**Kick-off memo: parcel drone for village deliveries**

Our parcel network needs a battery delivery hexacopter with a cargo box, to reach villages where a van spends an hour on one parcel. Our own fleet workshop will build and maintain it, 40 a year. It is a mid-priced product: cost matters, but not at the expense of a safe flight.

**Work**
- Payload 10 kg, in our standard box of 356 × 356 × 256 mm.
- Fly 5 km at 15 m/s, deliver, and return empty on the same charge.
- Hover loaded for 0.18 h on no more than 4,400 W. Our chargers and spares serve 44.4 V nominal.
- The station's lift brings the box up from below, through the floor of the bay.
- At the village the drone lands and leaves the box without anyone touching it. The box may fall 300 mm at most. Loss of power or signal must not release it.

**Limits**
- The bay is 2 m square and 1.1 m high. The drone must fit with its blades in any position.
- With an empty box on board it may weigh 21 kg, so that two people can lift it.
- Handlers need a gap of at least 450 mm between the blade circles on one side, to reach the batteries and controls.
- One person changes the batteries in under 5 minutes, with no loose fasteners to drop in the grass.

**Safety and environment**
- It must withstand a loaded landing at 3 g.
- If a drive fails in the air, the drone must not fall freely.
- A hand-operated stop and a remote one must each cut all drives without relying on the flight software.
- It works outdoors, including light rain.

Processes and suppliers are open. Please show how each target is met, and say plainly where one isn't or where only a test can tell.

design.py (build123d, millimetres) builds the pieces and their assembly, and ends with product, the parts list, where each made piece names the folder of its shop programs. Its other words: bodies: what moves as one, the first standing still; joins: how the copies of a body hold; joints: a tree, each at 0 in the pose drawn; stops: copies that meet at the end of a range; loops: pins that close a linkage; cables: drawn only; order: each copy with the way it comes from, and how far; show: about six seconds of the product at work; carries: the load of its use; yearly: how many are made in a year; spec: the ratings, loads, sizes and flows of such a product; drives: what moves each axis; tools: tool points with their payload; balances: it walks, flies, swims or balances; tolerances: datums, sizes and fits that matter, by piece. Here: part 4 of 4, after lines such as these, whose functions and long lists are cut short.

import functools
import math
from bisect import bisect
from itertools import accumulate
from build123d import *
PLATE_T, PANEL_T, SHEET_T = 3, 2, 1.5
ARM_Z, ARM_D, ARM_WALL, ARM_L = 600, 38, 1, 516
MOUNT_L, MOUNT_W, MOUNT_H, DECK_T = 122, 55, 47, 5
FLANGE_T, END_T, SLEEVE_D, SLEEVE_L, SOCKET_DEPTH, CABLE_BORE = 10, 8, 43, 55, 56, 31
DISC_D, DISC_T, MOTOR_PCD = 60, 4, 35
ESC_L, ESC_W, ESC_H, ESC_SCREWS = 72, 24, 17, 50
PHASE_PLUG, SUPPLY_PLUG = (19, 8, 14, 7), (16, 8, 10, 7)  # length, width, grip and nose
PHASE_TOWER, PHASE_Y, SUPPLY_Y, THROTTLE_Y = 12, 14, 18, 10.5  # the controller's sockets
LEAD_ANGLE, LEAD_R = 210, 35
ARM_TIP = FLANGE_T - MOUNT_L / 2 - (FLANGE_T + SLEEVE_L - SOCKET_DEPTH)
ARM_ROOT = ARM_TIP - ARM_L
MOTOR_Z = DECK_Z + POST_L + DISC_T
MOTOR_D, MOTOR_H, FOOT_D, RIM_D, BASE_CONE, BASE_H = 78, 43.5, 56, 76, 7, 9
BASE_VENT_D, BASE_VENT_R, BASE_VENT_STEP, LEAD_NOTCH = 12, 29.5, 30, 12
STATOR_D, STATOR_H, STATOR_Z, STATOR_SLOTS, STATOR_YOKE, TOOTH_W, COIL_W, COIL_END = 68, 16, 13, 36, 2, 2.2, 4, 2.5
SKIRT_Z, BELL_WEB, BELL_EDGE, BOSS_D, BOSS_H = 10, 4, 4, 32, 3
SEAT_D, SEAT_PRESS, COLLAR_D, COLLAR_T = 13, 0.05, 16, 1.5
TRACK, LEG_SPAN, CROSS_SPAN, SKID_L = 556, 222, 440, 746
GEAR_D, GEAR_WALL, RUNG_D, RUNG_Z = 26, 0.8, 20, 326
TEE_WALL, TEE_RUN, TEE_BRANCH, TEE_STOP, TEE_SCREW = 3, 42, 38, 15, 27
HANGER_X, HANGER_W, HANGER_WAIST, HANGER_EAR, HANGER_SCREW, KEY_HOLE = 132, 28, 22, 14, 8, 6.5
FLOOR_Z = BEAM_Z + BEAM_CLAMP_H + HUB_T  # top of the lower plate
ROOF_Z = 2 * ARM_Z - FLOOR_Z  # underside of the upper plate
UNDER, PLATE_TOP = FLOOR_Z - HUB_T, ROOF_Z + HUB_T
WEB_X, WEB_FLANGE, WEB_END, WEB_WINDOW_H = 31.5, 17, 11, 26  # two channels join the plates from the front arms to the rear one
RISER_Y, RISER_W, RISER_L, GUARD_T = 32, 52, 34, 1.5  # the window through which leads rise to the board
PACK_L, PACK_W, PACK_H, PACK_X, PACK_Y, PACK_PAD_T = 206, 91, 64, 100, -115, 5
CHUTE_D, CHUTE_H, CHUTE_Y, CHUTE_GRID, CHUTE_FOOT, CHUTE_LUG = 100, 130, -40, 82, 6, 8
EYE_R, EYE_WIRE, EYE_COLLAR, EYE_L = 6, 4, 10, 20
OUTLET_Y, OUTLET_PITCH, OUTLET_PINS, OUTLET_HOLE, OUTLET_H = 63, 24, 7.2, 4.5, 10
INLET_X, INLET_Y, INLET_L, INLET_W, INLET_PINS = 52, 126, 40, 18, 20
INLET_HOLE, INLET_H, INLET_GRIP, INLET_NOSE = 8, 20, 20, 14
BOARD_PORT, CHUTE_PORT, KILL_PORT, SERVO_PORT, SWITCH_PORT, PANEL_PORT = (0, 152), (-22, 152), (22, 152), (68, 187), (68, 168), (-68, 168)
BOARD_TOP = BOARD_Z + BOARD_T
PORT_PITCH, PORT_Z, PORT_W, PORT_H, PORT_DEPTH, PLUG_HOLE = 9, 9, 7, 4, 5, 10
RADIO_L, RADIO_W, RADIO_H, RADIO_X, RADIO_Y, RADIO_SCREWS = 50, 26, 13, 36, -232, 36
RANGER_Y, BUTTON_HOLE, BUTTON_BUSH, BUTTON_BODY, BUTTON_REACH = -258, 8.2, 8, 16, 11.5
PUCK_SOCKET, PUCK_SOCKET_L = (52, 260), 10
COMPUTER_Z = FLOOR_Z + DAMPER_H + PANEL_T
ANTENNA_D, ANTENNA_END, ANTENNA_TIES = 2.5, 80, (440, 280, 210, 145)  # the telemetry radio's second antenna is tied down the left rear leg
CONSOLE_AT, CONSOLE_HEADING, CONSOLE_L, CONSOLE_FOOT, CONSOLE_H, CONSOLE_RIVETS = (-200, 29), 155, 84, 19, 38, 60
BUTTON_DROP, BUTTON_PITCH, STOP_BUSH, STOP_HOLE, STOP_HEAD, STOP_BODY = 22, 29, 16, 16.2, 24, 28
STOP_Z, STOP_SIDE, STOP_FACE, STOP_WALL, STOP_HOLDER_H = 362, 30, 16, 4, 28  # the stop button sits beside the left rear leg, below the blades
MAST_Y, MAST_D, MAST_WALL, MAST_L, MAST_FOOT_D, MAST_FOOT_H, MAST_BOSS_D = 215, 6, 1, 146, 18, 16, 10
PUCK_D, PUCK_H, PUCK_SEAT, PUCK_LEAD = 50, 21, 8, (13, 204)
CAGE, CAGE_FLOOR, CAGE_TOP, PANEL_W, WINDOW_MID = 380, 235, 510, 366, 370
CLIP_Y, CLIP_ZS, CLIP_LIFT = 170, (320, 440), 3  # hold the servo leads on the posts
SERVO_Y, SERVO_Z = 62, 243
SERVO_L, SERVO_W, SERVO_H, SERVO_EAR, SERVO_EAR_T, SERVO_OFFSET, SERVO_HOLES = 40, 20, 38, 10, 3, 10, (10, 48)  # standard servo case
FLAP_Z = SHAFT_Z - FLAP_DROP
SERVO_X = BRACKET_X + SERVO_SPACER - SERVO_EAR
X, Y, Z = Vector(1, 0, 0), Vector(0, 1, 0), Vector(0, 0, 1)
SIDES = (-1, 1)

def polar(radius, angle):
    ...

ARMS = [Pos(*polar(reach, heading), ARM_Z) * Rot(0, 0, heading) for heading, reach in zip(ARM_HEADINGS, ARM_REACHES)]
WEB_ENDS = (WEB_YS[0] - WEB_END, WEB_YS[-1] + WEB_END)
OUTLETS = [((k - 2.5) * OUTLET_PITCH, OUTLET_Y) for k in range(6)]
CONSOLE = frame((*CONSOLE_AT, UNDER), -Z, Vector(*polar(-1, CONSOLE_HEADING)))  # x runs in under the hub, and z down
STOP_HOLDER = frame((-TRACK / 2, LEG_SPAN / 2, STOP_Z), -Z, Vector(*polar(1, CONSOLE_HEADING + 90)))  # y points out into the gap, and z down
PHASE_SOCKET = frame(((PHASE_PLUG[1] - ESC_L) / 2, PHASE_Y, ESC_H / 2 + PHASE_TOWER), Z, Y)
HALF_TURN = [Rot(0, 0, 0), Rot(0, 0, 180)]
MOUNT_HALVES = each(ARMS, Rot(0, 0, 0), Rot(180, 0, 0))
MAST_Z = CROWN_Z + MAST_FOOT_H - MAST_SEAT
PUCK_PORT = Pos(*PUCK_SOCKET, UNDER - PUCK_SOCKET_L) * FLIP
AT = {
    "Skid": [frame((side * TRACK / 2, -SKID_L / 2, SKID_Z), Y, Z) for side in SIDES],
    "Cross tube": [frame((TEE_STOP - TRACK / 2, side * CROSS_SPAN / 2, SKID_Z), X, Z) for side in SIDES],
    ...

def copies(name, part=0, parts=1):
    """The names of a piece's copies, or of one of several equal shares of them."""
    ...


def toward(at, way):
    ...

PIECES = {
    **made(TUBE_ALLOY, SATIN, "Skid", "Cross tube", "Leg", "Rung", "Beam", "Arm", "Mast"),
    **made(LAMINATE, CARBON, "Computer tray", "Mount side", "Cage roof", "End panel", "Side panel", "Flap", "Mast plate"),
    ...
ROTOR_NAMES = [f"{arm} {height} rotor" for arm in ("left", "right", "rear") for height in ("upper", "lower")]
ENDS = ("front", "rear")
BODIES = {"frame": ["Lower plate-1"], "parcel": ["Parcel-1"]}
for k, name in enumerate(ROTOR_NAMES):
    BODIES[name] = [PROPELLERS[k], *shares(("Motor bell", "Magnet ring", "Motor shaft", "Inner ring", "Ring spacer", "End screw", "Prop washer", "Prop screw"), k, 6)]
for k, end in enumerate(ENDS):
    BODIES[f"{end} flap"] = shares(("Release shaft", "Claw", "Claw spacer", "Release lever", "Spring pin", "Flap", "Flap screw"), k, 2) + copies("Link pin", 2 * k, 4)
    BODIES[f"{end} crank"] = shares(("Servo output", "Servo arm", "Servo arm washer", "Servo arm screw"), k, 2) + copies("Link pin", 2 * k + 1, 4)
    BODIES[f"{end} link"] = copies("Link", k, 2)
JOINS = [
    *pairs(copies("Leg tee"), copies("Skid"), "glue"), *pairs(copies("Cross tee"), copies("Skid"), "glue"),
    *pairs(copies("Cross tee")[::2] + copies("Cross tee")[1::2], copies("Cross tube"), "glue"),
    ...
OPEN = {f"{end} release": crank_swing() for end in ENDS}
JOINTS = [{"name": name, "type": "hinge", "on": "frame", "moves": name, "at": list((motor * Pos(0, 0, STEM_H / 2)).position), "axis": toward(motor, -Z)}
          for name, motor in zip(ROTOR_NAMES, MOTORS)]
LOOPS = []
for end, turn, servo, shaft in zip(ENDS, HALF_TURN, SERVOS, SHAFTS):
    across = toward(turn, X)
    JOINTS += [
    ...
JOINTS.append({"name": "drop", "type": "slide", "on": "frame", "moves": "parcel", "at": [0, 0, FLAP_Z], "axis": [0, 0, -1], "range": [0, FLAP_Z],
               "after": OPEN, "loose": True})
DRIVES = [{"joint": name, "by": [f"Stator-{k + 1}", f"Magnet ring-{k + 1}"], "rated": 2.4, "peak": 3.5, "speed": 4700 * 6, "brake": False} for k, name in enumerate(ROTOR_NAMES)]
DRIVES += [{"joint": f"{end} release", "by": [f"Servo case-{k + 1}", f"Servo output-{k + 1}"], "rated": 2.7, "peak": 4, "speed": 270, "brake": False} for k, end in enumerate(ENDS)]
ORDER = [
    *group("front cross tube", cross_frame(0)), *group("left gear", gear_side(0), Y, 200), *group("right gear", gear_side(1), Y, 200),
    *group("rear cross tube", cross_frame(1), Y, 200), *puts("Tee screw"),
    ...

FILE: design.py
def way(at, *points):
    """Points (x, y, z, direction) of a cable, given in the coordinates of a place on the frame."""
    return [["frame", [round(v, 2) for v in (at * Pos(x, y, z)).position], toward(at, Vector(direction).normalized())] for x, y, z, direction in points]


def cable(d, colour, *ways):
    return {"d": d, "finish": f"{colour} rubber", "through": [point for part in ways for point in part]}


HERE, LEAD_SIDE, LEAD_STEP, BEND = Location(), 8.5, 5, 16
PORT_LEVEL, OUTLET_TOP, INLET_TOP = COMPUTER_Z + PORT_Z, BOARD_TOP + OUTLET_H + SUPPLY_PLUG[2], BOARD_TOP + INLET_H + INLET_GRIP
OVER_ROOF = CAGE_TOP + 14


def to_port(k):
    """The last stretch into a plug of the flight computer."""
    return way(AT["Signal plug"][k], (0, 0, PORT_DEPTH + 5, -Z), (0, 0, PORT_DEPTH, -Z))


def loop_over(start, end, z, last):
    """Up at start, over a half circle, and down at end to the height last."""
    span = Vector(*end) - Vector(*start)
    middle = Vector(*start) + span / 2
    return way(HERE, (*start, z, Z), (middle.X, middle.Y, z + span.length / 2, span), (*end, z, -Z), *[(*end, last, -Z)] * (last < z))


def to_socket(side, port, shift=0):
    """Up beside the board, and down into a socket at its edge."""
    x, y = abs(port[0]), port[1] + shift
    return loop_over((side * (x + 24), y), (side * x, y), BOARD_TOP + 12, BOARD_TOP)


def along_arm(k, grip, start, tip, root, twist=()):
    """From a plug on a speed controller through the arm; each place is (y, z)."""
    middle = [(ARM_TIP - ARM_L * n / (len(twist) + 1), *place, -X) for n, place in enumerate(twist, 1)]
    return way(ARMS[k], (-ESC_L / 2 - grip, *start, -X), (FLANGE_T - MOUNT_L / 2, *tip, -X), (ARM_TIP - 60, *tip, -X), *middle, (ARM_ROOT + 60, *root, -X), (ARM_ROOT, *root, -X))


def pack_lead(side, rear):
    x, y = side * (PACK_X + (10 if rear else -10)), INLET_Y + (INLET_PINS if rear else -INLET_PINS) / 2
    reach = Vector(*polar(30, -15 if rear else -60))
    return cable(8, "red" if rear == (side < 0) else "black",
                 way(HERE, (x, PACK_Y + PACK_L / 2, INLET_TOP, Y), (x, y - 70, INLET_TOP + 20, (0, 1, 0.3)),
                     (side * (INLET_X + reach.X), y + reach.Y, INLET_TOP + 30, (-side * reach.X, -reach.Y, 0)), (side * INLET_X, y, INLET_TOP, -Z)))


def power_lead(k, side, pole):
    """It rises in front of the board, so that water from the arm drips off below it; pole 0 is plus, and lies on top in the hub.
    The lower controller (side 1) lies upside down, so its pair makes half a turn in the arm."""
    pin, z = (side * (MOUNT_W / 2 - SUPPLY_Y), side * (2 * pole - 1) * OUTLET_PINS / 2), ARM_Z + LEAD_STEP * (1 - pole)
    half_turn = [polar((2 * pole - 1) * OUTLET_PINS / 2, angle) for angle in (45, 0, -45) if side > 0]
    run = along_arm(k, SUPPLY_PLUG[2], pin, pin, (side * LEAD_SIDE, z - ARM_Z), [(LEAD_SIDE + across, LEAD_STEP / 2 + up) for across, up in half_turn])
    if k == 2:
        x, y, outlet, ahead = -side * LEAD_SIDE, RISER_Y + 2 - LEAD_STEP * pole, 3 if side < 0 else 2, -1
    else:
        hand, outer = SIDES[k], side * SIDES[k] > 0
        x, y, outlet, ahead = hand * (71 if outer else 60), RISER_Y - LEAD_STEP * (1 - pole), round(2.5 + hand * (2.5 if outer else 1.5)), 1
        run += way(HERE, (x, -39 if outer else -52, z, Y))
    plug = OUTLETS[outlet][0] + (2 * pole - 1) * OUTLET_PINS / 2, OUTLET_Y
    return cable(4.5, ("red", "black")[pole], run, way(HERE, (x, y - ahead * BEND, z, Y * ahead), (x, y, z + BEND, Z)), loop_over((x, y), plug, OUTLET_TOP + 8 * (pole == (k == 2)), OUTLET_TOP))


def signal_lead(k, side):
    run = along_arm(k, PORT_DEPTH, (side * (MOUNT_W / 2 - THROTTLE_Y), 0), (side * 14, 0), (side * (LEAD_SIDE + 4), PORT_LEVEL - ARM_Z))
    if k == 2:
        return cable(2, "grey", run, to_port(4 - side))
    hand, outer = SIDES[k], side * SIDES[k] > 0
    (x, y), radius = ((41, -70), 24) if outer else ((48, -78), 10)
    turn = way(HERE, (hand * (x + radius), y + radius, PORT_LEVEL, X * -hand), (hand * x, y, PORT_LEVEL, -Y), (hand * x, WEB_ENDS[0], PORT_LEVEL, -Y))
    return cable(2, "grey", run, turn, to_port(4 + hand * (3 if outer else 4)))


def phase_lead(half, k):
    spot = lambda r: tuple(Vector(r, 3.4 * k).rotate(Axis.Z, LEAD_ANGLE))[:2]
    return cable(2.8, "#e8541e", way(half * Pos(0, -MOUNT_W / 2) * PHASE_SOCKET, (-5.5 * k, 0, PHASE_PLUG[2], Z)),
                 way(half, (*spot(LEAD_R), MOTOR_Z - DISC_T, (0, 0.14 * (k - 1), 1)), (*spot(BASE_VENT_R + 1.5), MOTOR_Z + STATOR_Z - COIL_END, Vector(*polar(-0.3, LEAD_ANGLE), 1))))


def servo_lead(k):
    side, post, (x, y) = -SIDES[k], (CAGE / 2 + SHEET_T + CLIP_LIFT, CLIP_Y), SERVO_PORT
    outside = way(HALF_TURN[k], (SERVO_X + 32, SERVO_Y + SERVO_W / 2, SERVO_Z + 22, Y), (205, 140, SERVO_Z + 22, (-0.6, 1, 0)), (*post, 300, Z), (*post, 460, Z),
                  (post[0], 155, OVER_ROOF - BEND, Z), (post[0] - BEND, 155, OVER_ROOF, -X))
    across = way(HERE, (-160, -135, OVER_ROOF, Y), (-160, y - 30, OVER_ROOF, Y)) * (side < 0)
    return cable(3, "black", outside, across, way(HERE, (side * (x + 24 + BEND + 10), y, OVER_ROOF, X * -side), (side * (x + 24), y, OVER_ROOF + 26, Z)), to_socket(side, SERVO_PORT))


def button_lead(k):
    """From the back of a button, up through the lower plate's window and along the hub."""
    shift, x, y = 4 * (k - 1), PANEL_PORT[0] - 24, PANEL_PORT[1]
    if k == 1:  # the stop button's lead climbs from the leg, and passes under the switch panel
        back = STOP_FACE - STOP_BODY
        start = way(STOP_HOLDER, (STOP_SIDE, back, 0, -Y), (STOP_SIDE, back - 22, -25, -Z)) + way(CONSOLE, (-10, 0, CONSOLE_H + 11, X))
    else:
        start = way(CONSOLE, (SHEET_T + BUTTON_BODY, (k - 1) * BUTTON_PITCH, BUTTON_DROP, X))
    start += way(CONSOLE, (50, (k - 1) * BUTTON_PITCH, BUTTON_DROP, X), (70, (k - 1) * BUTTON_PITCH, 0, -Z))
    return cable(2.5, "black", start, way(HERE, (x - 10 + 2 * shift, 80, ARM_Z - 2 * shift, (0.3, 1, 0)), (x, y + shift - BEND, ARM_Z - shift, Y), (x, y + shift, ARM_Z - shift + BEND, Z)),
                 to_socket(-1, PANEL_PORT, shift))


def over_board(port, z):
    """From a socket in the board's middle, forward at that height."""
    x, y = port
    return way(HERE, (x, y, BOARD_TOP, Z), (x, y, z - BEND, Z), (x, y - BEND, z, -Y))


def down_riser(x, z, level):
    y = RISER_Y - 8
    return way(HERE, (x, y + BEND, z, -Y), (x, y, z - BEND, -Z), (x, y, level + BEND, -Z), (x, y - BEND, level, -Y))


def bridle_leg(angle):
    foot = math.hypot(CHUTE_GRID, CHUTE_GRID) / 2
    return cable(4, "#c9a23a", way(Pos(0, CHUTE_Y, PLATE_TOP) * Rot(0, 0, angle), (foot, 0, CHUTE_LUG + 2 * EYE_R + EYE_WIRE + 1, Z), (foot - 2, 0, CHUTE_H - 25, Z),
                                   (CHUTE_D / 2, 0, CHUTE_H - 8, (-0.7, 0, 1))))


def antenna_lead():
    x, y = (GEAR_D + ANTENNA_D - TRACK) / 2, LEG_SPAN / 2
    return cable(ANTENNA_D, "black", way(HERE, (-RADIO_X - RADIO_L / 2, RADIO_Y, FLOOR_Z + 7, -X), (-90, -212, FLOOR_Z, (-0.3, 0.3, -1)), (-110, -170, OVER_ROOF, (-0.2, 1, 0)),
                                         (-112, 20, OVER_ROOF + 5, Y), (-185, 90, OVER_ROOF + 5, (-1, 0.3, 0)), (x, y, ANTENNA_TIES[0] + 15, -Z), (x, y, RUNG_Z + 50, -Z),
                                         (x + TEE_WALL + 0.5, y, RUNG_Z + 20, -Z), (x + TEE_WALL + 0.5, y, RUNG_Z - 20, -Z), (x, y, ANTENNA_TIES[1] + 5, -Z), (x, y, ANTENNA_END, -Z)))

# Rails:
#   44.4 V (50.4 full), 100 A in loaded hover and 252 A for seconds: two 6S packs, each by a 6 AWG pair and a 300 A anti-spark plug to the power board,
#       which puts them in series through the 200 A fuse. Each speed controller has a 60 A fuse, and their common return passes the board's stop switch.
#   5 V A and 5 V B, 2 A each: two fused isolating converters on the board (JTD1548S05, 18 to 75 V in; empty packs give 31 V at full throttle),
#       by the twelve-core lead to the flight computer, which feeds radios, rangefinder and puck.
#   12 V front and 12 V rear servo, 3.3 A each: two more (TEN40-11012WIRH, 36 to 160 V in). The servos move only to load and to deliver, at 41 V or more;
#       in flight the cranks lie past dead centre and hold the flaps without current.
#   12 V stop loop, 8 mA: through the receiver's kill relay, the launcher's contact and the stop button, two cores each, and a third for the button's lamp.
#       Any of them cuts all six drives without the flight computer. Servos and computer stay on, so packs, dome and parcel are handled with the rotors dead.
# Loads and inputs:
#   six motors: three phase leads from an 80 A speed controller each; this has a 12 AWG pair from the board (42 A at most) and a twisted signal
#       pair from the flight computer, and all are plugged. The motors have no brake and no encoder: the controllers read the back-EMF.
#   two servos: a three-core lead from the board, with one bus for command and angle. If one lags the other waits, and a parcel counts as delivered
#       only when both read open and the parcel switch has let go.
#   parcel switch, arming and load button: two cores each to the board. They share the twelve-core lead with the bus, the current, and the voltages
#       of both packs and of the left one alone; the computer won't arm if the packs differ by more than 0.6 V.
#   satellite receiver with compass, telemetry radio, receiver, rangefinder, launcher's trigger: one multi-core lead each to the flight computer.
CABLES = [
    *[pack_lead(side, rear) for side in SIDES for rear in (False, True)],
    *[power_lead(k, side, pole) for k in range(3) for side in SIDES for pole in (0, 1)],
    *[signal_lead(k, side) for k in range(3) for side in SIDES],
    *[phase_lead(half, k) for half in MOUNT_HALVES for k in (-1, 0, 1)],
    *[servo_lead(k) for k in range(2)],
    *[button_lead(k) for k in range(3)],
    cable(4, "grey", over_board(BOARD_PORT, 680), down_riser(0, 680, PORT_LEVEL), to_port(4)),
    cable(2, "red", over_board(KILL_PORT, 685), down_riser(KILL_PORT[0], 685, ROOF_Z - 10),
          way(HERE, (KILL_PORT[0], -175, ROOF_Z - 10, -Y), (RADIO_X + 10, RADIO_Y + RADIO_W / 2, FLOOR_Z + 7, -Y))),
    cable(2, "red", over_board(CHUTE_PORT, 685), way(HERE, (CHUTE_PORT[0], CHUTE_Y + math.sqrt(CHUTE_D ** 2 / 4 - CHUTE_PORT[0] ** 2), 685, -Y))),
    cable(2.5, "yellow", way(HERE, (-2 * PORT_PITCH, CHUTE_Y, PLATE_TOP + CHUTE_FOOT, -Z), (-2 * PORT_PITCH, CHUTE_Y - 38, PORT_LEVEL, -Y)), to_port(2)),
    cable(2, "black", way(HERE, (HANGER_X, 0, CAGE_TOP + PLATE_T + BUTTON_BODY, Z), (HANGER_X - 4, 8, 538, (-0.5, 1, 0)), (SWITCH_PORT[0] + 24, 90, 534, Y),
                          (SWITCH_PORT[0] + 24, SWITCH_PORT[1] - BEND, 534, Y), (SWITCH_PORT[0] + 24, SWITCH_PORT[1], 534 + BEND, Z)), to_socket(1, SWITCH_PORT)),
    # The puck's lead stays with the dome: it comes out under the tail, and is plugged in from below.
    cable(2.5, "#d9d6cc", way(HERE, (12, MAST_Y + 9, MAST_Z + MAST_L, -Z), (*PUCK_LEAD, 830, -Z), (*PUCK_LEAD, 770, -Z), (PUCK_SOCKET[0] + 24, PUCK_SOCKET[1] + 8, 660, -Z),
                              (PUCK_SOCKET[0] + 24, PUCK_SOCKET[1] + 8, UNDER - 15, -Z), (PUCK_SOCKET[0] + 12, PUCK_SOCKET[1] + 4, UNDER - 28, (-3, -1, 0))),
          way(PUCK_PORT, (0, 0, PORT_DEPTH, -Z))),
    cable(2.5, "#d9d6cc", way(HERE, (*PUCK_SOCKET, UNDER + BUTTON_BUSH, Z), (PUCK_SOCKET[0], PUCK_SOCKET[1] - 14, PORT_LEVEL, -Y), (WEB_X + 5, WEB_ENDS[1] + 10, PORT_LEVEL, -Y),
                              (WEB_X + 5, WEB_ENDS[0], PORT_LEVEL, -Y)), to_port(6)),
    *[cable(2.5, "black", way(HERE, (side * (RADIO_X - 10), RADIO_Y + RADIO_W / 2, FLOOR_Z + 7, Y)), to_port(10 + side)) for side in SIDES],
    cable(2.5, "black", way(HERE, (0, RANGER_Y, UNDER, Z), (0, RANGER_Y + 22, PORT_LEVEL, Y)), to_port(10)),
    antenna_lead(),
    # The parachute's aramid bridle has four legs round the centre of mass, so the drone comes down level, on its skids.
    *[bridle_leg(45 + 90 * k) for k in range(4)],
]

product = {
    "name": "Three-arm coaxial parcel drone",
    "yearly": 40,
    "pieces": PIECES,
    "bodies": BODIES,
    "joins": JOINS,
    # The shaft's seat is an H7/x6 press fit in the bell
    "tolerances": {"Motor shaft": {"features": [{"at": [(SEAT_D + SEAT_PRESS) / 2, 0, MOTOR_H - BELL_WEB / 2], "size": "h6"}]}},
    "joints": JOINTS,
    "loops": LOOPS,
    "stops": [{"joint": f"{end} release", "at": 0, "between": [f"Servo arm-{k + 1}", f"Servo bracket-{k + 1}"]} for k, end in enumerate(ENDS)],
    "drives": DRIVES,
    "tools": [{"on": "Cage roof-1", "at": [0, 0, WINDOW_MID], "payload_kg": 10}],
    "balances": True,
    "carries": [{"on": copies("Flap"), "newtons": 98}],
    "cables": CABLES,
    "order": ORDER,
    "show": [
        {"move": {name: 1440 for name in ROTOR_NAMES}, "seconds": 2.5, "steady": True},
        {"move": OPEN, "seconds": 1},
        {"move": {"drop": FLAP_Z}, "seconds": 0.7},
        {"move": {name: 2880 for name in ROTOR_NAMES}, "seconds": 2, "steady": True},
    ],
    "spec": {"grams": 16350, "volts": 44.4, "watts": 4400, "run_hours": 0.18,
             "loads": [{"on": copy, "newtons": thrust, "way": [0, 0, 1]} for copy, thrust in (("Motor disc-1", 100), ("Arm socket-1", 172), ("Arm socket-3", 172), ("Eye bolt-1", 350))]},
}
